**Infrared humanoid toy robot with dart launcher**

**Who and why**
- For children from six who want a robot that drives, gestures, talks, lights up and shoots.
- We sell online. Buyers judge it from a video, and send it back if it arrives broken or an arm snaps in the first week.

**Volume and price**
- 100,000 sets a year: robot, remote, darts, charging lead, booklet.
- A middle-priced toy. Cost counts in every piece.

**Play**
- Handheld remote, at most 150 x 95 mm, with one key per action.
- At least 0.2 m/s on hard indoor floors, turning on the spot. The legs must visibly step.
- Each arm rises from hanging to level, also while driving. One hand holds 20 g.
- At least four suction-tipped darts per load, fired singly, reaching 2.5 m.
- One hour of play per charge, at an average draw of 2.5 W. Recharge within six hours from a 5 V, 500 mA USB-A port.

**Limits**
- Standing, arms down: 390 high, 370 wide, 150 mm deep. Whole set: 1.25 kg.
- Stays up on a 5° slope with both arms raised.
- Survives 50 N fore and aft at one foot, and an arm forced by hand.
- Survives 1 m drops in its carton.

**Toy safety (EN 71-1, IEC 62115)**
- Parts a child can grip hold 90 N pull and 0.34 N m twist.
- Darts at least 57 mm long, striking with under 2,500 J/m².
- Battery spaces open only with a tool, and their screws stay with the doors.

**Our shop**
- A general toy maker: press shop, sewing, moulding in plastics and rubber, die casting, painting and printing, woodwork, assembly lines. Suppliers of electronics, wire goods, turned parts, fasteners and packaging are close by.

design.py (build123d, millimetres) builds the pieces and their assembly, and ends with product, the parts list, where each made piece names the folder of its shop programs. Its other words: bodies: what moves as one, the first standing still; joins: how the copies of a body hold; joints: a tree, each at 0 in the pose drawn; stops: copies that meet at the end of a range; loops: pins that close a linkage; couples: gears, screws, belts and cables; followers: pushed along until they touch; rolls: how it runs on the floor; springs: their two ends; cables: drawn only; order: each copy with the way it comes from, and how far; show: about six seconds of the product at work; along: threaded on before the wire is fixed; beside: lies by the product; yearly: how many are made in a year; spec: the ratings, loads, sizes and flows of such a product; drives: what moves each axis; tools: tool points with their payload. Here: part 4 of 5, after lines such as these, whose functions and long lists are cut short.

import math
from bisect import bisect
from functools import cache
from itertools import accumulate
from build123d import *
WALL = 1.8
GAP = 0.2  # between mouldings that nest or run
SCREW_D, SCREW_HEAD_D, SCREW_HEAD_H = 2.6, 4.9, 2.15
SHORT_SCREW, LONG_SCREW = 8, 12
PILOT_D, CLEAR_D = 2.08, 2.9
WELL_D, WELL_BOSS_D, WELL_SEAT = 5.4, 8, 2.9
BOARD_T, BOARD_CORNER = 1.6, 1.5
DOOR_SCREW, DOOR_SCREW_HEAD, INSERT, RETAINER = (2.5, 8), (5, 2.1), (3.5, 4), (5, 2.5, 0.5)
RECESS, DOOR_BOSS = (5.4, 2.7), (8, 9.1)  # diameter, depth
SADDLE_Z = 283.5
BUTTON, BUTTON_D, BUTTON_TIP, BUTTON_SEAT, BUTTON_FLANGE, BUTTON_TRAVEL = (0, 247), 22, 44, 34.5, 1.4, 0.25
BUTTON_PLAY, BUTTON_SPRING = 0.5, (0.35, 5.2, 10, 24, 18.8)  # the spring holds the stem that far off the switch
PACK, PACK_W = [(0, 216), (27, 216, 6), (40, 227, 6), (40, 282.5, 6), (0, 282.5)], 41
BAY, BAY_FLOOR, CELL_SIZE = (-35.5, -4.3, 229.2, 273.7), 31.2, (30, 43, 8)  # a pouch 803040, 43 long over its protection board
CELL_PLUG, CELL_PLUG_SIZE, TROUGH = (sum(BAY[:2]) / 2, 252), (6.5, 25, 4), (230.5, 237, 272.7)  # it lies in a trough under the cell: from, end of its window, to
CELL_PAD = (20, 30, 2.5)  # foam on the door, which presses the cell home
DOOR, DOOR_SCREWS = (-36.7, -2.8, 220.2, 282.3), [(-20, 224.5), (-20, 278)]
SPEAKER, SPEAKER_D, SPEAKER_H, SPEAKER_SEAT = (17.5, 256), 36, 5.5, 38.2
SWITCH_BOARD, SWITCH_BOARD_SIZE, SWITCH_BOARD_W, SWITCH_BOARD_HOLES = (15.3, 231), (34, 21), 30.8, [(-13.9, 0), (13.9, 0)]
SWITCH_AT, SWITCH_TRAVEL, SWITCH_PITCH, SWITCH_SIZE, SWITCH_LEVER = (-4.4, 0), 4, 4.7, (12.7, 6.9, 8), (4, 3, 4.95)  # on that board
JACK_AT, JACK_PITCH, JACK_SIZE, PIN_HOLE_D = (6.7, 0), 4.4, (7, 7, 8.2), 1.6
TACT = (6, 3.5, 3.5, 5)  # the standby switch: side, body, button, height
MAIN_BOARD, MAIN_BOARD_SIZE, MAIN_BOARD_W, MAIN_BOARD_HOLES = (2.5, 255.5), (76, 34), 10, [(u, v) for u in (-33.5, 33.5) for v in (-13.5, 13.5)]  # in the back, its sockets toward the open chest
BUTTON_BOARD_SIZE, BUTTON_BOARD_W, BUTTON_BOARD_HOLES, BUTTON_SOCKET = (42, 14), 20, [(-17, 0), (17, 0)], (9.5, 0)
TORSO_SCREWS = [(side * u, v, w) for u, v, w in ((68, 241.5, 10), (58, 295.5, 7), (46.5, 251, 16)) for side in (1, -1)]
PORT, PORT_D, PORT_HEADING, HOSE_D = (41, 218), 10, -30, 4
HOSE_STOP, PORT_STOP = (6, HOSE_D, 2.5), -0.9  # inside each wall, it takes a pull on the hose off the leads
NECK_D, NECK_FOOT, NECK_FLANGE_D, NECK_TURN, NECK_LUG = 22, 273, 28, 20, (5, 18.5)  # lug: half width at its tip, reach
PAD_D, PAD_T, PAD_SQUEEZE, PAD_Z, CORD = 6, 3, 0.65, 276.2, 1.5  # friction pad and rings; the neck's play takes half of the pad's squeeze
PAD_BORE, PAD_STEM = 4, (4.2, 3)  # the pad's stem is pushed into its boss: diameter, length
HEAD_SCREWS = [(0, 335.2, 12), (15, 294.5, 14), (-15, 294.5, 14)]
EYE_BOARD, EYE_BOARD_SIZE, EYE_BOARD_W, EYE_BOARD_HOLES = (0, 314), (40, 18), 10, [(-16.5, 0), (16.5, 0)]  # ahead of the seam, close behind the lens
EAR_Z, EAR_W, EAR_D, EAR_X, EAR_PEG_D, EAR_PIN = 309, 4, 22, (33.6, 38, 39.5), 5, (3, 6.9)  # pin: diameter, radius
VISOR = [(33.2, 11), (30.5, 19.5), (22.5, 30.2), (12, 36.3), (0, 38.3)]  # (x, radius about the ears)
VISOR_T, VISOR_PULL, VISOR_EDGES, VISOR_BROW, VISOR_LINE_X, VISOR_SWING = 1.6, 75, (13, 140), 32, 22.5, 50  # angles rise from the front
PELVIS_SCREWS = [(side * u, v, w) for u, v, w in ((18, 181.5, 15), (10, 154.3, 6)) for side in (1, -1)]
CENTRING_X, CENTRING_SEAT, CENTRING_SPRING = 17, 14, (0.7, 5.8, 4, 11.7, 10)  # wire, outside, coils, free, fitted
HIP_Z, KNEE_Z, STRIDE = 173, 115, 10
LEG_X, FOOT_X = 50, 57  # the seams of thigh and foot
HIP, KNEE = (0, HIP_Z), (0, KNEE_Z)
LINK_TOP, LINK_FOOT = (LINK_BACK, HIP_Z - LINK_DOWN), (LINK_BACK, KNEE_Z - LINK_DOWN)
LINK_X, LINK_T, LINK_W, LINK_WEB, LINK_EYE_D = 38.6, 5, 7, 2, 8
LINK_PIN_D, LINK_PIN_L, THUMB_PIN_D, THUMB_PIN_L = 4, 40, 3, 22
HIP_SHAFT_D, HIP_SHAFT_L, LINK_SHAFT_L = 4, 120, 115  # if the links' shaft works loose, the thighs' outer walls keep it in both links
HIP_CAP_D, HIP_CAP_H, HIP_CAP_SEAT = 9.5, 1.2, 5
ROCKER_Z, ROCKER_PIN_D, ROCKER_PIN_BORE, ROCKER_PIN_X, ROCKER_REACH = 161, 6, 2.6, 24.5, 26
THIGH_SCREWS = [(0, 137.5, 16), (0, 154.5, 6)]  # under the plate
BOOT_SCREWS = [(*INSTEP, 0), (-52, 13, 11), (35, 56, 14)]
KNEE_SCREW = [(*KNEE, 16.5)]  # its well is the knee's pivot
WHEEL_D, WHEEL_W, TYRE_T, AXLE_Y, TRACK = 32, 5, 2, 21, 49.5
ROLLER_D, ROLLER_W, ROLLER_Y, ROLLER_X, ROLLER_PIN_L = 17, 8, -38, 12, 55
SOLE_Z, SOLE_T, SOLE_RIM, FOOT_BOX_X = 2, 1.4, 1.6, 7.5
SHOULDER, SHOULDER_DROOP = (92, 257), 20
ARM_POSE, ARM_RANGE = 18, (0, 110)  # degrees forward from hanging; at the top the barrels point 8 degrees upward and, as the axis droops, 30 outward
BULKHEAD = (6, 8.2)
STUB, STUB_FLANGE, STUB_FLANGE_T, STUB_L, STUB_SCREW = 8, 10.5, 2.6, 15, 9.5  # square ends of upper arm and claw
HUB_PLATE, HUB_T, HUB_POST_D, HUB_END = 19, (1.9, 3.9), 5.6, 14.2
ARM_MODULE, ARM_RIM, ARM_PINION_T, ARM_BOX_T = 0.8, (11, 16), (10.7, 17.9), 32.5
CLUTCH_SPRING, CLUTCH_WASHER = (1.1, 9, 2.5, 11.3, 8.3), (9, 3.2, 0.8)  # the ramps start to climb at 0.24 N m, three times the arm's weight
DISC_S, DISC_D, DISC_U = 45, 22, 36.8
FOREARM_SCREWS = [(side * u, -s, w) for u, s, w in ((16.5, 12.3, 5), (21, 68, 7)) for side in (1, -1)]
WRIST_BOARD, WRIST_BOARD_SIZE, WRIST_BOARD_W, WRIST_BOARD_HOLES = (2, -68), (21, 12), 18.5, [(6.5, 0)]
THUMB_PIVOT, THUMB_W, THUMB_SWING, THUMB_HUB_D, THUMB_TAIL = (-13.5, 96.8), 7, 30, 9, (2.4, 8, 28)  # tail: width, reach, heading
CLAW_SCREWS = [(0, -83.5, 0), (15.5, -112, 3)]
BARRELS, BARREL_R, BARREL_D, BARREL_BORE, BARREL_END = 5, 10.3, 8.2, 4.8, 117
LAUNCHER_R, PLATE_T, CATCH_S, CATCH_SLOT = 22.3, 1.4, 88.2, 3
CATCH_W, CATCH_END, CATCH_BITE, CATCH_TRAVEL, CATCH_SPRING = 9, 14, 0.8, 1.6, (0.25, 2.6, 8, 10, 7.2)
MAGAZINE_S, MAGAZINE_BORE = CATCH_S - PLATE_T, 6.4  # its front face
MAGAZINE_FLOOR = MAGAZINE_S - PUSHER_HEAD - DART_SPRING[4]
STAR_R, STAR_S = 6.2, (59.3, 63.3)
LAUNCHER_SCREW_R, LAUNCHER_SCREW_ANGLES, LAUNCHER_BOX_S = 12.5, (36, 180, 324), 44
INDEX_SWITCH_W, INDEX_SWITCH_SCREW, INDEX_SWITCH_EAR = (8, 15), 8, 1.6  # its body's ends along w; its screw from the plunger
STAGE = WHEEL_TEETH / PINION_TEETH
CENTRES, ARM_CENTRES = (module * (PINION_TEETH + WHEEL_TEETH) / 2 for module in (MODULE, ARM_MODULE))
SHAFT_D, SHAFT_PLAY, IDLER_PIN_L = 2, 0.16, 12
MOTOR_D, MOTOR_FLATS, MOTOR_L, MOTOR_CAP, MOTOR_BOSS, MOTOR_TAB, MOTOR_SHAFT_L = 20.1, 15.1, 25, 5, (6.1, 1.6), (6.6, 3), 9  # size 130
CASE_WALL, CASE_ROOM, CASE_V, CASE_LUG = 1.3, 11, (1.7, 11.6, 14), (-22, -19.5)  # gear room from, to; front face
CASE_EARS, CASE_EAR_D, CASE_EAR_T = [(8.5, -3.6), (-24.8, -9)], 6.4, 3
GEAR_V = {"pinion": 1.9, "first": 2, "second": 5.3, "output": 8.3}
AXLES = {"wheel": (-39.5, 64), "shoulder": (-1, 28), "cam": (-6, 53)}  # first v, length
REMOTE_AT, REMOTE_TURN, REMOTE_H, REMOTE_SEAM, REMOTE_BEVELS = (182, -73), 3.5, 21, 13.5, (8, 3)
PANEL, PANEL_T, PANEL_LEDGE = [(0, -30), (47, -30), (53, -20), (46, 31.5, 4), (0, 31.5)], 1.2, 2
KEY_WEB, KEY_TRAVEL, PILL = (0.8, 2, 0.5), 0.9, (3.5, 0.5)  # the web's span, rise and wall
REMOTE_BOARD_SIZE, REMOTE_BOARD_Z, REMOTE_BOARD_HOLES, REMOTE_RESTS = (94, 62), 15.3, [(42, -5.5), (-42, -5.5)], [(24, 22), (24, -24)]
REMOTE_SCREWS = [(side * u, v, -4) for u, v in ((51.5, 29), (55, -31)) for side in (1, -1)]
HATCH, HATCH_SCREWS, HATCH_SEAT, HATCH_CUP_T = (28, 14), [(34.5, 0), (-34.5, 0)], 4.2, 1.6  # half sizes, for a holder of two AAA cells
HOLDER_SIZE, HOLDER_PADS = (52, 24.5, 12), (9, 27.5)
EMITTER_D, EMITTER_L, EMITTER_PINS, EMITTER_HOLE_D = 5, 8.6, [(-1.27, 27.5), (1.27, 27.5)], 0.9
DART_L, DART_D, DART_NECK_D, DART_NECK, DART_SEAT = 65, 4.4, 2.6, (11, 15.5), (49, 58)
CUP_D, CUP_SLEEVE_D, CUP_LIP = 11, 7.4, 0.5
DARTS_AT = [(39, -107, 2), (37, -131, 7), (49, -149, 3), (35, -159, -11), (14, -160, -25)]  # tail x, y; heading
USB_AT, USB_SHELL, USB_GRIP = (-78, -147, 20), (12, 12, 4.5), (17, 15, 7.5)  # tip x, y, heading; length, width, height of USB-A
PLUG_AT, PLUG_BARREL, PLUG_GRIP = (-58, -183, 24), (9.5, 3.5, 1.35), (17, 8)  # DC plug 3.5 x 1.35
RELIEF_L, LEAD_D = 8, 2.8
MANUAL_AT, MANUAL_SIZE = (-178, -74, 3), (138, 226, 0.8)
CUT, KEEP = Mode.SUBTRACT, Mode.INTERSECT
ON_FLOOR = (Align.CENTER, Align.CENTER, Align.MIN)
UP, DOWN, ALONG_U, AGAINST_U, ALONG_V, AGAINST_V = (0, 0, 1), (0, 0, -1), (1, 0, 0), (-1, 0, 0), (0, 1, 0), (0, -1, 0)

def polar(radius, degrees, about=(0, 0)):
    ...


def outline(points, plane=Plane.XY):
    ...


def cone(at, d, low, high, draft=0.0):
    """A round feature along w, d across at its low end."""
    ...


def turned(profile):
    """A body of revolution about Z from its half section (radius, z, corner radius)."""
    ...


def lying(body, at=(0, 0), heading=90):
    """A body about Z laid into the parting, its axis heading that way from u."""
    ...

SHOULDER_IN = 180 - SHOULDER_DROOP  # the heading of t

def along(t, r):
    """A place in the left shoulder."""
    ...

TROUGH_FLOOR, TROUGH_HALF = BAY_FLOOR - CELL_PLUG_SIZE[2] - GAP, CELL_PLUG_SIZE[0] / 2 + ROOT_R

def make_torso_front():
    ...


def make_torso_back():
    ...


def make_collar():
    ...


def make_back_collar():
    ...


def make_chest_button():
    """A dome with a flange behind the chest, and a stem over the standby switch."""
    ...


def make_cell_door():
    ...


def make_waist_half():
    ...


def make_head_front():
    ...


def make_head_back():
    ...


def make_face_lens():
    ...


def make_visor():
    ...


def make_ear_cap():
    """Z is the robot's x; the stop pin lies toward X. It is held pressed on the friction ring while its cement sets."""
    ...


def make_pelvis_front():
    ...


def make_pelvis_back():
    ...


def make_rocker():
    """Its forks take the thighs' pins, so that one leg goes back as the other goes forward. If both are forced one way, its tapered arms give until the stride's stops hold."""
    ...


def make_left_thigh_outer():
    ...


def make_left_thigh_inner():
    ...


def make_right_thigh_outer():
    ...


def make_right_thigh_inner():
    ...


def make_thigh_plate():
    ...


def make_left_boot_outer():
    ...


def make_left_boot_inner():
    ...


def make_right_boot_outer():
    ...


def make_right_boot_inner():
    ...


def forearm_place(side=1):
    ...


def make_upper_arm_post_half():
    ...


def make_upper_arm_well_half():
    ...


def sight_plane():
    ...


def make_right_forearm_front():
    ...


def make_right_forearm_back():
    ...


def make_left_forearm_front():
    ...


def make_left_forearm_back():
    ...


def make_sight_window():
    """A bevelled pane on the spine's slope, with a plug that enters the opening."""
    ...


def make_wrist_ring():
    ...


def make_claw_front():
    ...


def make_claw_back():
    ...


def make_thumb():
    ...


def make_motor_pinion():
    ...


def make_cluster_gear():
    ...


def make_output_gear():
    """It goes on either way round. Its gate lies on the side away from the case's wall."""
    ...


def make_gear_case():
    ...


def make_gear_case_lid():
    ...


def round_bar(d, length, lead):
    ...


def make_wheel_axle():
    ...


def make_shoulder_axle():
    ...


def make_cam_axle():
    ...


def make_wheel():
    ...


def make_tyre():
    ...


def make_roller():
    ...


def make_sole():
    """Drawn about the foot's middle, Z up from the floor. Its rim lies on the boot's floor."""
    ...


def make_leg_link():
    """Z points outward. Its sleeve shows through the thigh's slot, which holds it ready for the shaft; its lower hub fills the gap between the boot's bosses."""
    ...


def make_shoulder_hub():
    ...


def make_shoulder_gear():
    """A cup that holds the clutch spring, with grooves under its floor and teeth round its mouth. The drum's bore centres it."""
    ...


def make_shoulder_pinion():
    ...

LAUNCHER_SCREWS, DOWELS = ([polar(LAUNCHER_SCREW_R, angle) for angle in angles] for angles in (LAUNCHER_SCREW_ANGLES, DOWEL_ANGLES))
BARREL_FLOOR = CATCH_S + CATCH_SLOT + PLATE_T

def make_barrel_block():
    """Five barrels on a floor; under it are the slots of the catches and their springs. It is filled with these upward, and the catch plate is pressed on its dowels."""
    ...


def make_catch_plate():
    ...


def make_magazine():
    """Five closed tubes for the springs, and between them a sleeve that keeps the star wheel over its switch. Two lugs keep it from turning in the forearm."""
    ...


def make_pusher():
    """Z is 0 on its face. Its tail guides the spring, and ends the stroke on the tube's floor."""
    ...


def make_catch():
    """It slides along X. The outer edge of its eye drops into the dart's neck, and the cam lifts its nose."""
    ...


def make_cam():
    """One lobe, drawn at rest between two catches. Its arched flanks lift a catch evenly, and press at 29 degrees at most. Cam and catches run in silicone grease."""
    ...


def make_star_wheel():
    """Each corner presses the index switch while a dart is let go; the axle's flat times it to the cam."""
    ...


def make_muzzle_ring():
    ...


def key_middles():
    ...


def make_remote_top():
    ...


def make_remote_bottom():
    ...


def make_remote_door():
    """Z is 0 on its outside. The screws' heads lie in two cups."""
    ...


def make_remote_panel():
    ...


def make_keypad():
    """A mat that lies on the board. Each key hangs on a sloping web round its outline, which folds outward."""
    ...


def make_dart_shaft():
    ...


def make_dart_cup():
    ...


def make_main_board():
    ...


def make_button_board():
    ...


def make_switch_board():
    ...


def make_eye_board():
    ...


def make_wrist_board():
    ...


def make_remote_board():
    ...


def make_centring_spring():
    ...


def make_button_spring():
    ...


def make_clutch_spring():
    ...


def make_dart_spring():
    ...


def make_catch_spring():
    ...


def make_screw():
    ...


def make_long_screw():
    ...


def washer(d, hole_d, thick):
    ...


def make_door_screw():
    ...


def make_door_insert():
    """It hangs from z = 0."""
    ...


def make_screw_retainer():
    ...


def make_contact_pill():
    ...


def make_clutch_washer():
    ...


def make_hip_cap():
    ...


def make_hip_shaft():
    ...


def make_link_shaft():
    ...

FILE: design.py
def make_link_pin():
    return round_bar(LINK_PIN_D, LINK_PIN_L, 0.4)


def make_thumb_pin():
    return round_bar(THUMB_PIN_D, THUMB_PIN_L, 0.3)


def make_roller_pin():
    return round_bar(SHAFT_D, ROLLER_PIN_L, 0.2)


def make_idler_pin():
    return round_bar(SHAFT_D, IDLER_PIN_L, 0.2)


def o_ring(inside):
    with BuildPart() as ring:
        Torus((inside + CORD) / 2, CORD / 2)
    return ring.part


def make_visor_ring():
    return o_ring(EAR_PEG_D)


def make_thumb_ring():
    return o_ring(THUMB_PIN_D)


def make_neck_pad():
    with BuildPart() as pad:
        Cylinder(PAD_D / 2, PAD_T, align=(Align.CENTER, Align.CENTER, Align.MAX))
        Cylinder(PAD_STEM[0] / 2, PAD_STEM[1], align=(Align.CENTER, Align.CENTER, Align.MIN))
        chamfer(pad.faces().sort_by(Axis.Z)[-1].edges(), 0.5)
    return pad.part


def make_motor():
    """Its face lies on z = 0, its flats toward Y."""
    (boss_d, boss_h), (tab_x, tab_l) = MOTOR_BOSS, MOTOR_TAB
    with BuildPart() as motor:
        for less, top, length in ((0, 0, MOTOR_L - MOTOR_CAP), (1, MOTOR_CAP - MOTOR_L, MOTOR_CAP)):
            with BuildSketch(Plane.XY.offset(top)):
                Circle((MOTOR_D - less) / 2)
                Rectangle(MOTOR_D + 1, MOTOR_FLATS - less, mode=KEEP)
            extrude(amount=-length)
        add(cone((0, 0), boss_d, -MOTOR_L - tab_l / 2, boss_h))
        add(cone((0, 0), SHAFT_D + 0.04, -boss_h - 1, boss_h), mode=CUT)
        with Locations(*[(side * tab_x, 0, -MOTOR_L - tab_l / 2) for side in (1, -1)]):
            Box(0.4, 2, tab_l)
    return motor.part


def make_motor_shaft():
    with BuildPart() as shaft:
        add(cone((0, 0), SHAFT_D, -MOTOR_BOSS[1] - 0.9, MOTOR_SHAFT_L))
        chamfer(shaft.edges().group_by(Axis.Z)[-1], 0.2)
    return shaft.part


def make_cell():
    with BuildPart() as cell:
        Box(*CELL_SIZE, align=ON_FLOOR)
        fillet(cell.edges().filter_by(Axis.Y), 0.3 * CELL_SIZE[2])
    return cell.part


def make_cell_plug():
    """The mated pair."""
    with BuildPart() as plug:
        Box(*CELL_PLUG_SIZE, align=ON_FLOOR)
    return plug.part


def make_hose_stop():
    return washer(*HOSE_STOP)


def make_cell_pad():
    with BuildPart() as pad:
        Box(*CELL_PAD, align=(Align.CENTER, Align.CENTER, Align.MAX))
    return pad.part


def make_cell_holder():
    """For two AAA cells, 10.5 x 44.5; it hangs from z = 0."""
    length, width, height = HOLDER_SIZE
    with BuildPart() as holder:
        with Locations((0, 0, -height)):
            Box(length, width, height, align=ON_FLOOR)
            with Locations(*[(0, side * (width - 1) / 4) for side in (1, -1)]):
                Box(length - 3, 10.8, height - 1.2, align=ON_FLOOR, mode=CUT)
    return holder.part


def make_infrared_lamp():
    """It looks along Y past the board's edge, with its legs bent up through the board."""
    flange, radius, up = REMOTE_BOARD_SIZE[1] / 2 + 0.3, EMITTER_D / 2, REMOTE_BOARD_Z - REMOTE_SEAM + BOARD_T + 1
    with BuildPart() as lamp:
        add(lying(turned([(0, 0), (radius + 0.4, 0), (radius + 0.4, 1), (radius, 1), (radius, EMITTER_L, radius - 0.2), (0, EMITTER_L)]), (0, flange)))
        for u, v in EMITTER_PINS:
            extrude(outline([(v - 0.25, -0.25), (flange, -0.25), (flange, 0.25), (v + 0.25, 0.25), (v + 0.25, up), (v - 0.25, up)], Plane.YZ.offset(u)), 0.25, both=True)
    return lamp.part


def make_speaker():
    """Its rim lies on z = 0, its magnet toward -Z."""
    rim = SPEAKER_D / 2
    with BuildPart() as speaker:
        add(turned([(0, -1.2), (6, -2), (rim - 2.4, -0.7), (rim - 2.4, 0), (rim, 0), (rim, -1.2), (rim - 2.7, -1.2), (rim - 3.2, -3.5), (8, -3.5), (8, -SPEAKER_H), (0, -SPEAKER_H)]))
    return speaker.part


def make_standby_switch():
    side, body, button, _ = TACT
    with BuildPart() as switch:
        Box(side, side, body, align=ON_FLOOR)
        with Locations(*[(u, v, 0) for u in (-3.7, 3.7) for v in (-2.25, 2.25)]):
            Box(1.6, 0.7, 0.3, align=ON_FLOOR)
        add(cone((0, 0), button + 0.2, body - 0.8 - BUTTON_TRAVEL, body), mode=CUT)
    return switch.part


def make_standby_plunger():
    _, body, button, top = TACT
    with BuildPart() as plunger:
        add(cone((0, 0), button, body - 0.8, top))
    return plunger.part


def solder_pins(spots):
    return [Solid.make_box(1.2, 0.4, 3.2, Plane((u - 0.6, v - 0.2, -3.2))) for u, v in spots]


def make_power_switch():
    with BuildPart() as switch:
        Box(*SWITCH_SIZE, align=ON_FLOOR)
        with Locations((0, 0, SWITCH_SIZE[2])):
            Box(SWITCH_LEVER[0] + SWITCH_TRAVEL + 0.1, SWITCH_LEVER[1] + 0.2, 2, mode=CUT)
        add(solder_pins([(k * SWITCH_PITCH, 0) for k in (-1, 0, 1)]))
    return switch.part


def make_power_lever():
    with BuildPart() as lever:
        with Locations((-SWITCH_TRAVEL / 2, 0, SWITCH_SIZE[2] - 0.95)):
            Box(*SWITCH_LEVER, align=ON_FLOOR)
    return lever.part


def make_charging_socket():
    """For a DC plug 3.5 x 1.35."""
    with BuildPart() as socket:
        Box(*JACK_SIZE, align=ON_FLOOR)
        add(cone((0, 0), PLUG_BARREL[1] + 0.3, 1, JACK_SIZE[2]) - cone((0, 0), PLUG_BARREL[2] - 0.05, 0, JACK_SIZE[2] - 1), mode=CUT)
        add(solder_pins([(k * JACK_PITCH / 2, 0) for k in (-1, 1)]))
    return socket.part


def make_index_switch():
    """Z is 0 on its ear's seat and points along the plunger."""
    height = INDEX_SWITCH_W[1] - INDEX_SWITCH_W[0]
    with BuildPart() as switch:
        Box(7, 5.4, height, align=ON_FLOOR)
        with BuildSketch():
            SlotCenterPoint((INDEX_SWITCH_SCREW / 2, 0), (INDEX_SWITCH_SCREW, 0), 5.4)
            with Locations((INDEX_SWITCH_SCREW, 0)):
                Circle(CLEAR_D / 2, mode=CUT)
        extrude(amount=INDEX_SWITCH_EAR)
        add(cone((0, 0), 3.2, height - 4.5, height), mode=CUT)
    return switch.part


def make_index_plunger():
    height = INDEX_SWITCH_W[1] - INDEX_SWITCH_W[0]
    with BuildPart() as plunger:
        add(cone((0, 0), 3, height - 3, INDEX_SWITCH_W[1] - STAR_R * math.cos(math.pi / BARRELS) - 0.02))
        fillet(plunger.edges().sort_by(Axis.Z)[-1], 1)
    return plunger.part


def strain_relief(start, d):
    ribs = [(r, start + RELIEF_L * (k + step) / 4) for k in range(4) for r, step in ((d / 2 - 0.9, 0), (d / 2 - 0.9, 0.4), (d / 2 - 0.15 * k, 0.4), (d / 2 - 0.15 * k, 1))]
    return turned([(0, start), *ribs, (0, start + RELIEF_L)])


def make_usb_shell():
    """The plugs lie along Z from their tips, Y up."""
    length, width, height = USB_SHELL
    with BuildPart() as plug:
        Box(width, height, length, align=ON_FLOOR)
        with Locations((0, 0.9, 0)):
            Box(width - 0.6, height / 2 - 0.3, length - 3, align=ON_FLOOR, mode=CUT)
    return plug.part


def make_usb_grip():
    length, width, height = USB_GRIP
    with BuildPart() as grip:
        with BuildSketch(Plane.XY.offset(USB_SHELL[0])):
            RectangleRounded(width, height, 2)
        extrude(amount=length)
        add(strain_relief(USB_SHELL[0] + length, height - 0.5))
    return grip.part


def make_plug_barrel():
    length, d, pin = PLUG_BARREL
    return washer(d, pin, length)


def make_plug_grip():
    start, (length, d) = PLUG_BARREL[0], PLUG_GRIP
    with BuildPart() as grip:
        add([turned([(0, start), (d / 2, start, 1), (d / 2, start + length, 1), (0, start + length)]), strain_relief(start + length, d - 1)])
    return grip.part


def make_manual():
    with BuildPart() as manual:
        Box(*MANUAL_SIZE, align=ON_FLOOR)
    return manual.part


# ---- Places. The robot faces -y; side 1 is its left, at +x.

FRONT, OVER = Plane.XZ.location, Rot(0, 180, 0)
SIDES = {1: "left", -1: "right"}


def frame(origin, x_dir, z_dir):
    return Plane(origin, x_dir, z_dir).location


def shoulder_axis(side):
    """Turning about it brings the arm forward."""
    return (-math.cos(math.radians(SHOULDER_DROOP)), 0, side * math.sin(math.radians(SHOULDER_DROOP)))


def posed(side):
    at = Pos(side * SHOULDER[0], 0, SHOULDER[1])
    return at * Location((0, 0, 0), shoulder_axis(side), ARM_POSE) * at.inverse()


def turn(side):
    """The right side takes the left side's pieces, turned about the robot's middle."""
    return Rot(0, 0, 90 - 90 * side)


def on_shaft(box, u, v):
    """Z along a shaft of that gearbox."""
    return BOX_AT[box] * frame((u, v, 0), (1, 0, 0), (0, 1, 0))


def across(x, y, z):
    """Z along the robot's x."""
    return Pos(x, y, z) * Rot(0, 90, 0)


def on_floor(x, y, heading, height, tilt=0):
    """Z along that heading, Y up."""
    return Pos(x, y, height) * Rot(0, 0, heading + 90) * Rot(90 - tilt, 0, 0)


def driven(place, spots, w, way):
    """Screws whose heads bear at that w, and that point that way along it."""
    return [place * Pos(u, v, w) * Rot(90 + 90 * way, 0, 0) for u, v in spots]


def closing(place, joints, way=1):
    """The screws of a pair of shells whose posts stand that way along w."""
    return [driven(place, [(u, v)], way * (w - WELL_SEAT), way)[0] for u, v, w in joints]


THIGH_AT = {side: Plane.YZ.offset(side * LEG_X).location for side in SIDES}
BOOT_AT = {side: Plane.YZ.offset(side * FOOT_X).location for side in SIDES}
UPPER_ARM_AT = {side: posed(side) * turn(side) * FRONT for side in SIDES}
FOREARM_AT = {side: posed(side) * FRONT * forearm_place(side) for side in SIDES}
WRIST_AT = {side: FOREARM_AT[side] * Rot(90, 0, 0) for side in SIDES}  # Z is s
LAUNCHER_AT = WRIST_AT[-1] * Rot(0, 0, -90)
BARRELS_AT = [LAUNCHER_AT * Rot(0, 0, 360 * k / BARRELS) for k in range(BARRELS)]
INDEX_SWITCH_AT = FOREARM_AT[-1] * Pos(0, -sum(STAR_S) / 2, -INDEX_SWITCH_W[1])
THUMB_AT = FOREARM_AT[1] * Pos(THUMB_PIVOT[0], -THUMB_PIVOT[1])
T_WAY, R_WAY = (*polar(1, SHOULDER_IN), 0), (*polar(1, SHOULDER_IN - 90), 0)
HUB_AT = {side: UPPER_ARM_AT[side] * frame((*SHOULDER, 0), R_WAY, T_WAY) for side in SIDES}
EARS = (0, -EAR_W, EAR_Z)
EAR_AT = {side: frame(EARS, (0, -1, 0), (side, 0, 0)) for side in SIDES}
BOX_AT = {**{f"{name} foot": frame((side * FOOT_X + FOOT_BOX_X, AXLE_Y, WHEEL_D / 2), (0, 1, 0), (0, 0, -1)) for side, name in SIDES.items()},
          **{f"{name} shoulder": turn(side) * FRONT * frame((*along(ARM_BOX_T, ARM_CENTRES), 0), R_WAY, (0, 0, -1)) for side, name in SIDES.items()},
          "launcher": FOREARM_AT[-1] * Pos(0, -LAUNCHER_BOX_S) * Rot(0, 0, 180)}
BOX_POSTS = dict(zip(BOX_AT, (1, 1, 1, -1, -1)))  # which way along w its posts stand
MOTOR_AT = {box: place * frame((-CENTRES, 0, 0), (0, 0, 1), (0, 1, 0)) for box, place in BOX_AT.items()}
WHEELS_AT = [frame((side * FOOT_X + end * TRACK / 2, AXLE_Y, WHEEL_D / 2), (0, 1, 0), (end, 0, 0)) for side in SIDES for end in (1, -1)]
ROLLERS_AT = [across(side * FOOT_X + end * ROLLER_X, ROLLER_Y, ROLLER_D / 2) for side in SIDES for end in (1, -1)]
PORT_AT = {side: turn(side) * FRONT * Pos(PORT) * Rot(0, 0, PORT_HEADING) for side in SIDES}
HOSE_STOPS_AT = [*(PORT_AT[side] * across(PORT_STOP, 0, 0) for side in SIDES), *(FOREARM_AT[side] * Pos(side * (DISC_U - WALL - GAP / 2), -DISC_S) * Rot(0, -90 * side, 0) for side in SIDES)]
MAIN_BOARD_AT = FRONT * Pos(*MAIN_BOARD, -MAIN_BOARD_W)
BUTTON_BOARD_AT = FRONT * Pos(*BUTTON, BUTTON_BOARD_W - BOARD_T)
SWITCH_BOARD_AT = FRONT * Pos(*SWITCH_BOARD, BOARD_T - SWITCH_BOARD_W) * Rot(180, 0, 0)
POWER_SWITCH_AT = SWITCH_BOARD_AT * Pos(*SWITCH_AT, BOARD_T)
EYE_BOARD_AT = FRONT * Pos(*EYE_BOARD, EYE_BOARD_W)
WRIST_BOARD_AT = {side: FOREARM_AT[side] * Pos(*WRIST_BOARD, WRIST_BOARD_W - BOARD_T) for side in SIDES}
CELL_AT = FRONT * Pos(sum(BAY[:2]) / 2, sum(BAY[2:]) / 2, -BAY_FLOOR) * OVER
SPEAKER_AT = FRONT * Pos(*SPEAKER, -SPEAKER_SEAT) * OVER
REMOTE_ON = Pos(REMOTE_AT) * Rot(0, 0, REMOTE_TURN)
REMOTE_SEAM_AT = REMOTE_ON * Pos(0, 0, REMOTE_SEAM)
KEYPAD_AT = REMOTE_ON * Pos(0, 0, REMOTE_BOARD_Z + BOARD_T)
PILLS_AT = [Pos(*at, KEY_TRAVEL) for at in key_middles()]  # on the keypad
DOOR_SEATS = [*driven(FRONT, DOOR_SCREWS, -PACK_W, 1), *driven(REMOTE_ON, HATCH_SCREWS, HATCH_SEAT, 1)]  # Z points out of the face that the door lies on
DART_TILT = math.degrees(math.atan((CUP_D - DART_D) / 2 / (DART_L - 2.9)))
DARTS_ON = [on_floor(*at, DART_D / 2 - 0.12, DART_TILT) for at in DARTS_AT]
USB_ON, PLUG_ON = on_floor(*USB_AT, USB_GRIP[2] / 2), on_floor(*PLUG_AT, PLUG_GRIP[1] / 2)

SCREWS = {"torso": closing(FRONT, TORSO_SCREWS), "head": closing(FRONT, HEAD_SCREWS), "pelvis": closing(FRONT, PELVIS_SCREWS),
          "main board": driven(MAIN_BOARD_AT, MAIN_BOARD_HOLES, BOARD_T, -1), "button board": driven(BUTTON_BOARD_AT, BUTTON_BOARD_HOLES, 0, 1),
          "switch board": driven(SWITCH_BOARD_AT, SWITCH_BOARD_HOLES, 0, 1), "eye board": driven(EYE_BOARD_AT, EYE_BOARD_HOLES, BOARD_T, -1),
          "claw": closing(FOREARM_AT[1], CLAW_SCREWS), "index switch": driven(INDEX_SWITCH_AT, [(INDEX_SWITCH_SCREW, 0)], INDEX_SWITCH_EAR, -1),
          "remote": closing(REMOTE_SEAM_AT, REMOTE_SCREWS), "remote board": driven(REMOTE_ON, REMOTE_BOARD_HOLES, REMOTE_BOARD_Z + BOARD_T, -1)}
for side, name in SIDES.items():
    SCREWS |= {f"{name} thigh": closing(THIGH_AT[side], THIGH_SCREWS, -side),
               f"{name} boot": closing(BOOT_AT[side], BOOT_SCREWS, side) + closing(THIGH_AT[side], KNEE_SCREW, side),
               f"{name} clutch": driven(HUB_AT[side], [(0, 0)], HUB_END + CLUTCH_WASHER[2], -1),
               f"{name} upper arm": closing(UPPER_ARM_AT[side] * forearm_place(), [(0, -STUB_SCREW, 0)]),
               f"{name} forearm": closing(FOREARM_AT[side], FOREARM_SCREWS),
               f"{name} wrist board": driven(WRIST_BOARD_AT[side], WRIST_BOARD_HOLES, 0, 1)}
LONG_SCREWS = {**{box: driven(BOX_AT[box], CASE_EARS, -way * CASE_EAR_T, way) for box, way in BOX_POSTS.items()}, "magazine": driven(LAUNCHER_AT, LAUNCHER_SCREWS, BARREL_FLOOR, -1)}


if __name__ == "__main__":
    waist_half = make_waist_half()
    hose_stop = make_hose_stop()
    visor_ring = make_visor_ring()
    ear_cap = make_ear_cap()
    centring_spring = make_centring_spring()
    hip_cap = make_hip_cap()
    thigh_plate = make_thigh_plate()
    leg_link = make_leg_link()
    link_pin = make_link_pin()
    sole = make_sole()
    wheel = make_wheel()
    tyre = make_tyre()
    roller = make_roller()
    roller_pin = make_roller_pin()
    gear_case = make_gear_case()
    gear_case_lid = make_gear_case_lid()
    motor = make_motor()
    motor_shaft = make_motor_shaft()
    motor_pinion = make_motor_pinion()
    cluster_gear = make_cluster_gear()
    output_gear = make_output_gear()
    idler_pin = make_idler_pin()
    wheel_axle = make_wheel_axle()
    shoulder_axle = make_shoulder_axle()
    shoulder_pinion = make_shoulder_pinion()
    shoulder_gear = make_shoulder_gear()
    shoulder_hub = make_shoulder_hub()
    clutch_spring = make_clutch_spring()
    clutch_washer = make_clutch_washer()
    upper_arm_post_half = make_upper_arm_post_half()
    upper_arm_well_half = make_upper_arm_well_half()
    wrist_board = make_wrist_board()
    pusher = make_pusher()
    dart_spring = make_dart_spring()
    catch = make_catch()
    catch_spring = make_catch_spring()
    dart_shaft = make_dart_shaft()
    dart_cup = make_dart_cup()
    screw = make_screw()
    long_screw = make_long_screw()
    door_screw = make_door_screw()
    door_insert = make_door_insert()
    screw_retainer = make_screw_retainer()
    contact_pill = make_contact_pill()
    assembly = Compound(children=[
        FRONT * make_torso_front(),  # Torso front-1
        FRONT * make_torso_back(),  # Torso back-1
        FRONT * make_collar(),  # Collar-1
        FRONT * make_back_collar(),  # Back collar-1
        FRONT * Pos(BUTTON) * make_chest_button(),  # Chest button-1
        FRONT * Pos(*BUTTON, BUTTON_BOARD_W + TACT[1]) * make_button_spring(),  # Button spring-1
        FRONT * Pos(0, 0, -PACK_W) * make_cell_door(),  # Cell door-1
        *[turn(side) * FRONT * waist_half for side in SIDES],  # Waist half
        MAIN_BOARD_AT * make_main_board(),  # Main board-1
        BUTTON_BOARD_AT * make_button_board(),  # Button board-1
        FRONT * Pos(*BUTTON, BUTTON_BOARD_W) * make_standby_switch(),  # Standby switch-1
        FRONT * Pos(*BUTTON, BUTTON_BOARD_W) * make_standby_plunger(),  # Standby plunger-1
        SWITCH_BOARD_AT * make_switch_board(),  # Switch board-1
        POWER_SWITCH_AT * make_power_switch(),  # Power switch-1
        POWER_SWITCH_AT * make_power_lever(),  # Power lever-1
        SWITCH_BOARD_AT * Pos(*JACK_AT, BOARD_T) * make_charging_socket(),  # Charging socket-1
        FRONT * Pos(*CELL_PLUG, -TROUGH_FLOOR) * OVER * make_cell_plug(),  # Cell plug-1
        *[place * hose_stop for place in HOSE_STOPS_AT],  # Hose stop
        CELL_AT * make_cell(),  # Cell-1
        CELL_AT * Pos(0, 0, PACK_W - BAY_FLOOR) * make_cell_pad(),  # Cell pad-1
        SPEAKER_AT * make_speaker(),  # Speaker-1
        FRONT * Pos(0, PAD_Z, NECK_D / 2 + PAD_T - PAD_SQUEEZE) * make_neck_pad(),  # Neck pad-1
        FRONT * make_head_front(),  # Head front-1
        FRONT * make_head_back(),  # Head back-1
        FRONT * make_face_lens(),  # Face lens-1
        EYE_BOARD_AT * make_eye_board(),  # Eye board-1
        Pos(EARS) * Rot(90 - VISOR_PULL, 0, 0) * make_visor(),  # Visor-1
        *[EAR_AT[side] * Pos(0, 0, VISOR[0][0] + 0.7) * visor_ring for side in SIDES],  # Visor ring
        *[EAR_AT[side] * ear_cap for side in SIDES],  # Ear cap
        FRONT * make_pelvis_front(),  # Pelvis front-1
        FRONT * make_pelvis_back(),  # Pelvis back-1
        Pos(0, 0, ROCKER_Z) * make_rocker(),  # Rocker-1
        *[FRONT * Pos(side * CENTRING_X, ROCKER_Z, CENTRING_SEAT - CENTRING_SPRING[4]) * centring_spring for side in SIDES],  # Centring spring
        across(-HIP_SHAFT_L / 2, *HIP) * make_hip_shaft(),  # Hip shaft-1
        across(-LINK_SHAFT_L / 2, *LINK_TOP) * make_link_shaft(),  # Link shaft-1
        *[turn(side) * across(LEG_X + HIP_CAP_SEAT + 0.1, *HIP) * hip_cap for side in SIDES],  # Hip cap
        THIGH_AT[1] * make_left_thigh_outer(),  # Left thigh outer-1
        THIGH_AT[1] * make_left_thigh_inner(),  # Left thigh inner-1
        THIGH_AT[-1] * make_right_thigh_outer(),  # Right thigh outer-1
        THIGH_AT[-1] * make_right_thigh_inner(),  # Right thigh inner-1
        *[turn(side) * THIGH_AT[1] * thigh_plate for side in SIDES],  # Thigh plate
        *[frame((side * LINK_X, *LINK_TOP), (0, side, 0), (side, 0, 0)) * leg_link for side in SIDES],  # Leg link
        *[across(side * LEG_X - LINK_PIN_L / 2, *LINK_FOOT) * link_pin for side in SIDES],  # Link pin
        BOOT_AT[1] * make_left_boot_outer(),  # Left boot outer-1
        BOOT_AT[1] * make_left_boot_inner(),  # Left boot inner-1
        BOOT_AT[-1] * make_right_boot_outer(),  # Right boot outer-1
        BOOT_AT[-1] * make_right_boot_inner(),  # Right boot inner-1
        *[Pos(side * FOOT_X, 0) * sole for side in SIDES],  # Sole
        *[place * wheel for place in WHEELS_AT],  # Wheel
        *[place * tyre for place in WHEELS_AT],  # Tyre
        *[place * roller for place in ROLLERS_AT],  # Roller
        *[across(side * FOOT_X - ROLLER_PIN_L / 2, ROLLER_Y, ROLLER_D / 2) * roller_pin for side in SIDES],  # Roller pin
        *[place * gear_case for place in BOX_AT.values()],  # Gear case
        *[place * gear_case_lid for place in BOX_AT.values()],  # Gear case lid
        *[place * motor for place in MOTOR_AT.values()],  # Motor
        *[place * motor_shaft for place in MOTOR_AT.values()],  # Motor shaft
        *[on_shaft(box, -CENTRES, GEAR_V["pinion"]) * motor_pinion for box in BOX_AT],  # Motor pinion
        *[on_shaft(box, u, GEAR_V[stage]) * cluster_gear for u, stage in ((0, "first"), (CENTRES, "second")) for box in BOX_AT],  # Cluster gear
        *[on_shaft(box, 0, GEAR_V["output"]) * output_gear for box in BOX_AT],  # Output gear
        *[on_shaft(box, CENTRES, 1.05) * idler_pin for box in BOX_AT],  # Idler pin
        *[on_shaft(f"{name} foot", 0, AXLES["wheel"][0]) * wheel_axle for name in SIDES.values()],  # Wheel axle
        *[on_shaft(f"{name} shoulder", 0, AXLES["shoulder"][0]) * shoulder_axle for name in SIDES.values()],  # Shoulder axle
        LAUNCHER_AT * Pos(0, 0, LAUNCHER_BOX_S + AXLES["cam"][0]) * make_cam_axle(),  # Cam axle-1
        *[on_shaft(f"{name} shoulder", 0, ARM_BOX_T - ARM_PINION_T[1]) * shoulder_pinion for name in SIDES.values()],  # Shoulder pinion
        *[HUB_AT[side] * shoulder_gear for side in SIDES],  # Shoulder gear
        *[HUB_AT[side] * shoulder_hub for side in SIDES],  # Shoulder hub
        *[HUB_AT[side] * Pos(0, 0, HUB_END - CLUTCH_SPRING[4]) * clutch_spring for side in SIDES],  # Clutch spring
        *[HUB_AT[side] * Pos(0, 0, HUB_END) * clutch_washer for side in SIDES],  # Clutch washer
        *[UPPER_ARM_AT[side] * upper_arm_post_half for side in SIDES],  # Upper arm post half
        *[UPPER_ARM_AT[side] * upper_arm_well_half for side in SIDES],  # Upper arm well half
        FOREARM_AT[1] * make_left_forearm_front(),  # Left forearm front-1
        FOREARM_AT[1] * make_left_forearm_back(),  # Left forearm back-1
        FOREARM_AT[-1] * make_right_forearm_front(),  # Right forearm front-1
        FOREARM_AT[-1] * make_right_forearm_back(),  # Right forearm back-1
        *[WRIST_BOARD_AT[side] * wrist_board for side in SIDES],  # Wrist board
        WRIST_AT[1] * make_wrist_ring(),  # Wrist ring-1
        FOREARM_AT[1] * make_claw_front(),  # Claw front-1
        FOREARM_AT[1] * make_claw_back(),  # Claw back-1
        FOREARM_AT[1] * make_thumb(),  # Thumb-1
        THUMB_AT * Pos(0, 0, -THUMB_PIN_L / 2) * make_thumb_pin(),  # Thumb pin-1
        THUMB_AT * Pos(0, 0, -THUMB_W - 0.6) * make_thumb_ring(),  # Thumb ring-1
        FOREARM_AT[-1] * sight_plane().location * make_sight_window(),  # Sight window-1
        LAUNCHER_AT * make_muzzle_ring(),  # Muzzle ring-1
        LAUNCHER_AT * make_barrel_block(),  # Barrel block-1
        LAUNCHER_AT * make_catch_plate(),  # Catch plate-1
        LAUNCHER_AT * make_magazine(),  # Magazine-1
        *[place * Pos(BARREL_R, 0, MAGAZINE_S) * pusher for place in BARRELS_AT],  # Pusher
        *[place * Pos(BARREL_R, 0, MAGAZINE_FLOOR) * dart_spring for place in BARRELS_AT],  # Dart spring
        *[place * Pos(0, 0, CATCH_S + GAP / 2) * catch for place in BARRELS_AT],  # Catch
        *[place * across(CATCH_END, 0, CATCH_S + CATCH_SLOT / 2) * catch_spring for place in BARRELS_AT],  # Catch spring
        LAUNCHER_AT * Pos(0, 0, CATCH_S + GAP / 2) * make_cam(),  # Cam-1
        LAUNCHER_AT * Pos(0, 0, STAR_S[0]) * make_star_wheel(),  # Star wheel-1
        INDEX_SWITCH_AT * make_index_switch(),  # Index switch-1
        INDEX_SWITCH_AT * make_index_plunger(),  # Index plunger-1
        REMOTE_SEAM_AT * make_remote_bottom(),  # Remote bottom-1
        REMOTE_SEAM_AT * make_remote_top(),  # Remote top-1
        REMOTE_ON * make_remote_door(),  # Remote door-1
        REMOTE_ON * Pos(0, 0, REMOTE_BOARD_Z) * make_remote_board(),  # Remote board-1
        REMOTE_SEAM_AT * make_infrared_lamp(),  # Infrared lamp-1
        REMOTE_ON * Pos(0, 0, REMOTE_BOARD_Z) * make_cell_holder(),  # Cell holder-1
        KEYPAD_AT * make_keypad(),  # Keypad-1
        *[KEYPAD_AT * place * contact_pill for place in PILLS_AT],  # Contact pill
        REMOTE_ON * Pos(0, 0, REMOTE_H - PANEL_T) * make_remote_panel(),  # Remote panel-1
        *[place * dart_shaft for place in DARTS_ON],  # Dart shaft
        *[place * dart_cup for place in DARTS_ON],  # Dart cup
        USB_ON * make_usb_shell(),  # USB shell-1
        USB_ON * make_usb_grip(),  # USB grip-1
        PLUG_ON * make_plug_barrel(),  # Plug barrel-1
        PLUG_ON * make_plug_grip(),  # Plug grip-1
        Pos(MANUAL_AT[:2]) * Rot(0, 0, MANUAL_AT[2]) * make_manual(),  # Manual-1
        *[place * screw for places in SCREWS.values() for place in places],  # Screw
        *[place * long_screw for places in LONG_SCREWS.values() for place in places],  # Long screw
        *[place * Pos(0, 0, door) * door_screw for place, door in zip(DOOR_SEATS, (WALL, WALL, HATCH_CUP_T, HATCH_CUP_T))],  # Door screw

        *[place * Pos(0, 0, GAP - RECESS[1]) * screw_retainer for place in DOOR_SEATS],  # Screw retainer
        *[place * Pos(0, 0, -RECESS[1]) * door_insert for place in DOOR_SEATS],  # Door insert
    ])


# ---- Product

def spot(place, *point):
    return [round(c, 3) for c in (place * Pos(*point)).position]


def way(place, *direction):
    return [round(c, 5) for c in (place * Pos(*direction)).position - place.position]


def copies(piece, *numbers):
    return [f"{piece}-{n}" for n in numbers]


def one(*pieces):
    return [f"{piece}-1" for piece in pieces]


def screws(joint):
    piece, table = ("Screw", SCREWS) if joint in SCREWS else ("Long screw", LONG_SCREWS)
    return copies(piece, *(k + 1 for k, owner in enumerate(name for name, places in table.items() for _ in places) if owner == joint))


def put(what, place=Pos(), direction=None, travel=40):
    step = {"put": [what] if isinstance(what, str) else what}
    return step | {"from": way(place, *direction), "travel": travel} if direction else step


def drive_home(joint):
    return put(screws(joint), (SCREWS | LONG_SCREWS)[joint][0], UP, 60)


def hinge(name, on, place, moves=None, **more):
    """About Z of that place."""
    return {"name": name, "type": "hinge", "on": on, "moves": moves or name, "at": spot(place, 0, 0, 0), "axis": way(place, *UP), **more}


def slide(name, on, place, direction, travel, **more):
    return hinge(name, on, place, **more) | {"type": "slide", "axis": way(place, *direction), "range": [0, travel]}


def cable(d, finish, *legs):
    """legs: (body, place, points in that place). It runs smoothly from each point to the next, and bends mostly in the longer steps."""
    points = [(body, Vector(spot(place, *p))) for body, place, *spots in legs for p in spots]
    steps = [(b - a) / (b - a).length ** 2 for (_, a), (_, b) in zip(points, points[1:])]
    return {"d": d, "finish": finish, "through": [[body, [round(c, 2) for c in p], [round(c, 3) for c in (a + b).normalized()]] for (body, p), a, b in zip(points, [steps[0], *steps], [*steps, steps[-1]])]}


WHITE, LIME, SILVER, GREEN, SMOKE = "#f4f2ec plastic", "#7fd01c plastic", "#b4b4b6 paint", "#06401f plastic", "#07140d plastic"
NATURAL, BLACK, STEEL = "#e8e4d6 plastic", "black plastic", "steel"
POM = "acetal (POM)"
MADE = [("ABS", WHITE, "Torso front, Torso back, Cell door, Head front, Head back, Pelvis front, Pelvis back, Left thigh outer, Left thigh inner, Right thigh outer, Right thigh inner, Left boot outer, Left boot inner, "
                       "Right boot outer, Right boot inner, Sole, Left forearm front, Left forearm back, Right forearm front, Right forearm back, Remote top, Remote bottom, Remote door"),
        ("ABS", LIME, "Collar, Back collar, Thigh plate, Claw front, Claw back, Thumb"),
        ("ABS", SILVER, "Waist half, Upper arm post half, Upper arm well half"),
        ("ABS", "#77787a plastic", "Remote panel, Gear case, Gear case lid, Magazine"),
        ("PC", SMOKE, "Face lens, Visor"),
        ("PC", GREEN, "Ear cap, Chest button, Wrist ring, Sight window, Muzzle ring, Barrel block"),
        (POM, NATURAL, "Rocker, Leg link, Wheel, Roller, Cluster gear, Shoulder gear, Pusher, Catch, Catch plate"),
        ("PA6", NATURAL, "Motor pinion, Output gear, Shoulder pinion, Shoulder hub, Cam, Star wheel"),
        ("TPE", "black rubber", "Tyre"), ("TPE", "#ee2a22 plastic", "Dart cup"), ("PP", "#ffa526 plastic", "Dart shaft"), ("silicone", "#22d02a plastic", "Keypad"),
        ("steel C45", "nickel", "Wheel axle, Shoulder axle, Cam axle"),
        ("stainless steel 304", "stainless steel", "Button spring, Centring spring, Clutch spring, Dart spring, Catch spring"),
        ("FR4", "green", "Main board, Button board, Switch board, Eye board, Wrist board, Remote board")]
MOTOR, STANDBY, POWER = "small brushed DC motor 130, 3.7 V, 13000 rpm", "tactile switch 6 x 6 x 5, surface mount, 1.6 N", "slide switch SPDT, 12.7 x 6.9, 4 mm travel, lever 4, 3 A"
INDEX, USB, PLUG = "detector switch with mounting ear, 0.3 N", "USB plug, USB-A, moulded on its lead", "DC plug 3.5 x 1.35, moulded on its lead"
# The hip shaft and the longer pins are toy axles of bright wire: they have the diameters and ends of ISO 2338, but lengths beyond its list
STANDARD = {"Screw": f"TAPPING {SCREW_D}x{SHORT_SCREW}", "Long screw": f"TAPPING {SCREW_D}x{LONG_SCREW}", "Door screw": f"ISO7045 M{DOOR_SCREW[0]}x{DOOR_SCREW[1]}", "Door insert": f"INSERT M{DOOR_SCREW[0]}x{INSERT[1]}",
            "Hip shaft": f"ISO2338 {HIP_SHAFT_D}x{HIP_SHAFT_L}", "Link pin": f"ISO2338 {LINK_PIN_D}x{LINK_PIN_L}", "Thumb pin": f"ISO2338 {THUMB_PIN_D}x{THUMB_PIN_L}",
            "Roller pin": f"ISO2338 {SHAFT_D}x{ROLLER_PIN_L}", "Idler pin": f"ISO2338 {SHAFT_D}x{IDLER_PIN_L}", "Visor ring": f"ORING {EAR_PEG_D}x{CORD}", "Thumb ring": f"ORING {THUMB_PIN_D}x{CORD}"}
UNITS = {"Motor": (MOTOR, "steel", "zinc steel", 16.6), "Motor shaft": (MOTOR, "steel", STEEL, 0.27),
         "Standby switch": (STANDBY, "pa6", BLACK, 0.25), "Standby plunger": (STANDBY, "pom", "grey plastic", 0.03),
         "Power switch": (POWER, "steel", "zinc steel", 1.5), "Power lever": (POWER, "pom", BLACK, 0.3),
         "Index switch": (INDEX, "pa6", BLACK, 0.5), "Index plunger": (INDEX, "pom", "red plastic", 0.05),
         "Charging socket": ("DC barrel socket 3.5 x 1.35, upright, for boards, 12 V 1 A", "pa6", BLACK, 0.7),
         "Cell": ("lithium pouch cell 803040, 3.7 V, 0.9 Ah, 3 A, with protection board and plug", "cell in aluminium foil", "aluminium", 18),
         "Cell plug": ("two-pole plug pair JST RCY, 3 A", "pa6", "red plastic", 0.6),
         "Hose stop": ("nylon cable stop, clamped on a 4 mm hose", "pa6", BLACK, 0.05),
         "Neck pad": ("push-in rubber bumper for a 4 mm hole, head 6 x 3, stem 3 long", "rubber", "black rubber", 0.15),
         "Cell pad": ("self-adhesive foam pad 20 x 30 x 2.5", "foam", "black rubber", 0.1),
         "Cell holder": ("battery holder for 2 AAA cells, 3 V, with leads", "abs", BLACK, 5),
         "Infrared lamp": ("infrared LED, 5 mm, 940 nm, 100 mA", "epoxy", "clear", 0.3),
         "Speaker": ("toy loudspeaker with a mylar cone, 36 across, 8 ohm, 0.5 W", "steel", "zinc steel", 9),
         "Clutch washer": ("large washer ISO7093 M3, 9 x 0.8, zinc steel", "steel", "zinc steel", 0.35),
         "Screw retainer": ("nylon retaining washer for a captive screw M2.5, 5 x 0.5", "pa6", NATURAL, 0.01, [{"male": False, "d": DOOR_SCREW[0], "pitch": 0.45, "from": [0, 0, RETAINER[2]], "to": [0, 0, 0]}]),
         "Contact pill": ("conductive carbon pill for keypads, 3.5 x 0.5, 100 ohm", "silicone", "black rubber", 0.006),
         "Hip cap": ("push-on retaining clip for a 4 mm shaft", "spring steel", "blackened steel", 0.2),
         "Link shaft": (f"hard-drawn spring wire, {LINK_PIN_D} x {LINK_SHAFT_L}, straightened, ends chamfered", "spring steel", STEEL, 11.3),
         "USB shell": (USB, "steel", "nickel", 1.5), "USB grip": (USB, "pvc", BLACK, 3), "Plug barrel": (PLUG, "brass", "nickel", 0.6), "Plug grip": (PLUG, "pvc", BLACK, 1.5),
         "Manual": ("paper booklet", "paper", "white", 18)}

# The 130 motor runs at 13000 rpm free on 0.1 A, gives 0.7 mN m lasting at 10000 rpm, and 2.7 mN m for each ampere more; each spur stage passes 93%.
# Each bridge chops its motor's current where its sense resistor drops 0.2 V, and that sets the drive's peak.
# Each motor has 100 nF across its terminals, which is not drawn
MOTOR_RATED, MOTOR_KT, MOTOR_IDLE, MOTOR_RPM, STAGE_EFFICIENCY = 0.0007, 0.0027, 0.1, 10000, 0.93
SENSE_VOLTS, SENSE_OHMS = 0.2, {"foot": 0.47, "shoulder": 0.39, "launcher": 0.33}
FIVE, PILLS = range(1, BARRELS + 1), copies("Contact pill", *range(1, len(PILLS_AT) + 1))
bodies = {"trunk": one("Torso front"), "head": one("Head front", "Head back", "Face lens", "Eye board") + copies("Ear cap", 1, 2) + copies("Visor ring", 1, 2) + screws("head") + screws("eye board"),
          "visor": one("Visor"), "rocker": one("Rocker"), "button": one("Chest button"), "standby": one("Standby plunger"), "power": one("Power lever"), "thumb": one("Thumb"), "index": one("Index plunger"),
          "left arm": one("Wrist ring", "Claw front", "Claw back", "Thumb pin", "Thumb ring") + screws("claw"),
          "right arm": one("Sight window", "Muzzle ring", "Barrel block", "Catch plate", "Magazine", "Index switch") + screws("index switch") + screws("magazine") + copies("Dart spring", *FIVE) + copies("Catch spring", *FIVE)}
joins = [["Collar-1", "Torso front-1", "press"], ["Back collar-1", "Torso back-1", "press"], ["Neck pad-1", "Torso front-1", "press"], ["Speaker-1", "Torso back-1", "glue"], ["Cell pad-1", "Cell door-1", "glue"],
         ["Standby switch-1", "Button board-1", "solder"], ["Power switch-1", "Switch board-1", "solder"], ["Charging socket-1", "Switch board-1", "solder"],
         ["Face lens-1", "Head front-1", "glue"], ["Link shaft-1", "Pelvis back-1", "press"], ["Sight window-1", "Right forearm front-1", "glue"], *(["Muzzle ring-1", half, "snap"] for half in one("Right forearm front", "Right forearm back")),
         ["Cam-1", "Cam axle-1", "press"], ["Star wheel-1", "Cam axle-1", "press"], ["Remote panel-1", "Remote top-1", "glue"], ["Cell holder-1", "Remote board-1", "glue"], ["Infrared lamp-1", "Remote board-1", "solder"], *([f"Dart cup-{n}", f"Dart shaft-{n}", "overmould"] for n in FIVE),
         ["Catch plate-1", "Barrel block-1", "press"], *(["Keypad-1", pill, "overmould"] for pill in PILLS), *([f"Door insert-{n}", case, "press"] for n, case in enumerate(2 * one("Torso back") + 2 * one("Remote bottom"), 1))]
joints = [hinge("neck", "trunk", Pos(0, 0, SADDLE_Z), "head", range=[-NECK_TURN, NECK_TURN], holds_by=["Neck pad-1", "Head front-1"]),
          hinge("visor", "head", EAR_AT[1], range=[0, VISOR_SWING], holds_by=["Visor ring-1", "Visor-1"]),
          hinge("rocker", "trunk", Pos(0, 0, ROCKER_Z), range=[-5, 5]),
          slide("button", "trunk", FRONT * Pos(*BUTTON, BUTTON_SEAT), DOWN, BUTTON_PLAY + BUTTON_TRAVEL),
          slide("standby", "trunk", FRONT * Pos(*BUTTON, BUTTON_BOARD_W + TACT[1]), DOWN, BUTTON_TRAVEL, holds_by=["Standby switch-1", "Standby plunger-1"]),
          slide("power", "trunk", POWER_SWITCH_AT * Pos(0, 0, SWITCH_SIZE[2]), ALONG_U, SWITCH_TRAVEL, holds_by=["Power switch-1", "Power lever-1"])]
stops = [{"joint": "neck", "at": end, "between": ["Head back-1", "Torso back-1"]} for end in (-NECK_TURN, NECK_TURN)]
stops += [{"joint": "visor", "at": end, "between": ["Visor-1", "Ear cap-1"]} for end in (0, VISOR_SWING)]
stops += [{"joint": "thumb", "at": end, "between": ["Thumb-1", "Claw front-1"]} for end in (0, THUMB_SWING)]
stops += [{"joint": "button", "at": 0, "between": ["Chest button-1", "Torso front-1"]}]
followers = [{"joint": "standby", "between": ["Standby plunger-1", "Chest button-1"], "toward": -1}]
springs = [{"copy": "Button spring-1", "from": ["trunk", spot(FRONT, *BUTTON, BUTTON_BOARD_W + TACT[1])], "to": ["button", spot(FRONT, *BUTTON, BUTTON_BOARD_W + TACT[1] + BUTTON_SPRING[4])]}]
loops, couples, drives = [], [], []
steps = {"catches": [put("Barrel block-1"), *(put(what, LAUNCHER_AT, DOWN) for what in ("Cam-1", copies("Catch", *FIVE), copies("Catch spring", *FIVE), "Catch plate-1"))]}

for n, (side, name) in enumerate(SIDES.items(), 1):
    Name, ends = name.capitalize(), (2 * n - 1, 2 * n)
    bodies[f"{name} thigh"] = one(f"{Name} thigh outer", f"{Name} thigh inner") + [f"Thigh plate-{n}"] + screws(f"{name} thigh")
    bodies[f"{name} link"] = [f"Leg link-{n}"]
    bodies[f"{name} boot"] = one(f"{Name} boot outer", f"{Name} boot inner") + [f"{piece}-{n}" for piece in ("Sole", "Link pin", "Roller pin")] + screws(f"{name} boot")
    bodies[f"{name} foot axle"] = [f"Wheel axle-{n}", *copies("Wheel", *ends), *copies("Tyre", *ends)]
    bodies[f"{name} shoulder axle"] = [f"Shoulder axle-{n}", f"Shoulder pinion-{n}"]
    bodies[f"{name} arm"] += one(f"{Name} forearm front", f"{Name} forearm back") + [f"{piece}-{n}" for piece in ("Upper arm post half", "Upper arm well half", "Shoulder hub", "Shoulder gear", "Clutch spring", "Clutch washer", "Wrist board")] + [f"Hose stop-{n + 2}"]
    bodies[f"{name} arm"] += [screw for part in ("clutch", "upper arm", "forearm", "wrist board") for screw in screws(f"{name} {part}")]
    bodies |= {f"roller {k}": [f"Roller-{k}"] for k in ends}
    joins += [[f"Ear cap-{n}", "Head front-1", "glue"], [f"Thigh plate-{n}", f"{Name} thigh outer-1", "press"], [f"Hip cap-{n}", "Hip shaft-1", "clamp"], [f"Shoulder pinion-{n}", f"Shoulder axle-{n}", "press"]]
    joins += [join for k in ends for join in ([f"Wheel-{k}", f"Wheel axle-{n}", "press"], [f"Tyre-{k}", f"Wheel-{k}", "press"])]
    joints += [hinge(f"{name} hip", "trunk", across(side * LEG_X, *HIP), f"{name} thigh", range=[-STRIDE, STRIDE], holds_by="load"),
               hinge(f"{name} knee", f"{name} thigh", across(side * LEG_X, *KNEE), f"{name} boot", range=[-STRIDE, STRIDE]),
               hinge(f"{name} link", "trunk", across(side * LINK_X, *LINK_TOP), range=[-STRIDE, STRIDE]),
               hinge(f"{name} shoulder", "trunk", HUB_AT[side] * Pos(0, 0, BULKHEAD[0]), f"{name} arm", range=[end - ARM_POSE for end in ARM_RANGE], axis=list(shoulder_axis(side))),
               *(hinge(f"roller {k}", f"{name} boot", ROLLERS_AT[k - 1]) for k in ends)]
    stops += [{"joint": f"{name} hip", "at": end, "between": [f"{Name} thigh inner-1", f"Leg link-{n}"]} for end in (-STRIDE, STRIDE)]
    stops += [{"joint": f"{name} shoulder", "at": end - ARM_POSE, "between": [f"Upper arm {half} half-{n}", torso]} for end, half, torso in zip(ARM_RANGE, ("well", "post")[::side], ("Torso back-1", "Torso front-1"))]
    loops += [{"between": [f"{name} link", f"{name} boot"], "at": [side * LINK_X, *LINK_FOOT], "axis": [1, 0, 0]},
              {"between": [f"{name} thigh", "rocker"], "type": "slot", "at": [side * ROCKER_REACH, 0, ROCKER_Z], "axis": [0, 0, 1], "along": way(Pos(), *Vector(side * (HIP_Z - ROCKER_Z), 0, ROCKER_REACH).normalized())}]
    couples += [{"follows": f"{name} shoulder axle", "drive": f"{name} shoulder", "ratio": side * STAGE, "between": [f"Shoulder pinion-{n}", f"Shoulder gear-{n}"]}]
    springs += [{"copy": f"Centring spring-{n}", "from": ["trunk", [side * CENTRING_X, -CENTRING_SEAT, ROCKER_Z]], "to": ["rocker", [side * CENTRING_X, CENTRING_SPRING[4] - CENTRING_SEAT, ROCKER_Z]]}]

bodies["launcher axle"] = one("Cam axle", "Cam", "Star wheel")
CARRIERS = dict(zip(BOX_AT, ("left boot", "right boot", "trunk", "trunk", "right arm")))
for n, (box, carrier, axle) in enumerate(zip(BOX_AT, CARRIERS.values(), (*copies("Wheel axle", 1, 2), *copies("Shoulder axle", 1, 2), "Cam axle-1")), 1):
    motor, shaft, pinion, first, second, output, pin, case, lid = (f"{piece}-{n + len(BOX_AT) * (k == 4)}" for k, piece in enumerate(("Motor", "Motor shaft", "Motor pinion", "Cluster gear", "Cluster gear", "Output gear", "Idler pin", "Gear case", "Gear case lid")))
    bodies[carrier] += [motor, pin, case, lid, *screws(box)]
    bodies[f"{box} axle"] += [output]
    bodies |= {f"{box} second": [second], f"{box} first": [first], f"{box} rotor": [shaft, pinion]}
    joins += [[pinion, shaft, "press"], [output, axle, "press"], [lid, case, "press"]]  # the pegs hold the lid until the box's two screws clamp it
    joints += [hinge(f"{box} {part}", carrier, on_shaft(box, u, v)) for part, u, v in (("axle", 0, CASE_V[1]), ("second", CENTRES, GEAR_V["second"]), ("first", 0, GEAR_V["first"]), ("rotor", -CENTRES, 0))]
    couples += [{"follows": f"{box} {fast}", "drive": f"{box} {slow}", "ratio": -STAGE, "between": pair} for fast, slow, pair in (("second", "axle", [second, output]), ("first", "second", [first, second]), ("rotor", "first", [pinion, first]))]
    stages = 4 if "shoulder" in box else 3
    gain = (STAGE * STAGE_EFFICIENCY) ** stages
    drives += [{"joint": box if stages == 4 else f"{box} axle", "by": [motor, shaft], "rated": round(MOTOR_RATED * gain, 3), "peak": round(MOTOR_KT * (SENSE_VOLTS / SENSE_OHMS[box.split()[-1]] - MOTOR_IDLE) * gain, 3), "speed": round(MOTOR_RPM * 6 / STAGE ** stages)}]
    place = BOX_AT[box]
    steps[f"{box} motor"] = [put([motor, shaft]), put(pinion, place, ALONG_V)]
    steps[box] = [put(axle), put(output, place, AGAINST_V, 70), put(first, place, AGAINST_V, 70), put(second, place, ALONG_U), put(pin, place, ALONG_V), put(f"@{box} motor", place, AGAINST_U), put(case, place, UP), put(lid, place, DOWN)]

joints += [hinge("thumb", "left arm", THUMB_AT * OVER, range=[0, THUMB_SWING], holds_by=["Thumb ring-1", "Thumb-1"]), slide("index", "right arm", INDEX_SWITCH_AT, DOWN, 1.5, holds_by=["Index switch-1", "Index plunger-1"])]
followers += [{"joint": "index", "between": ["Index plunger-1", "Star wheel-1"], "toward": -1}]
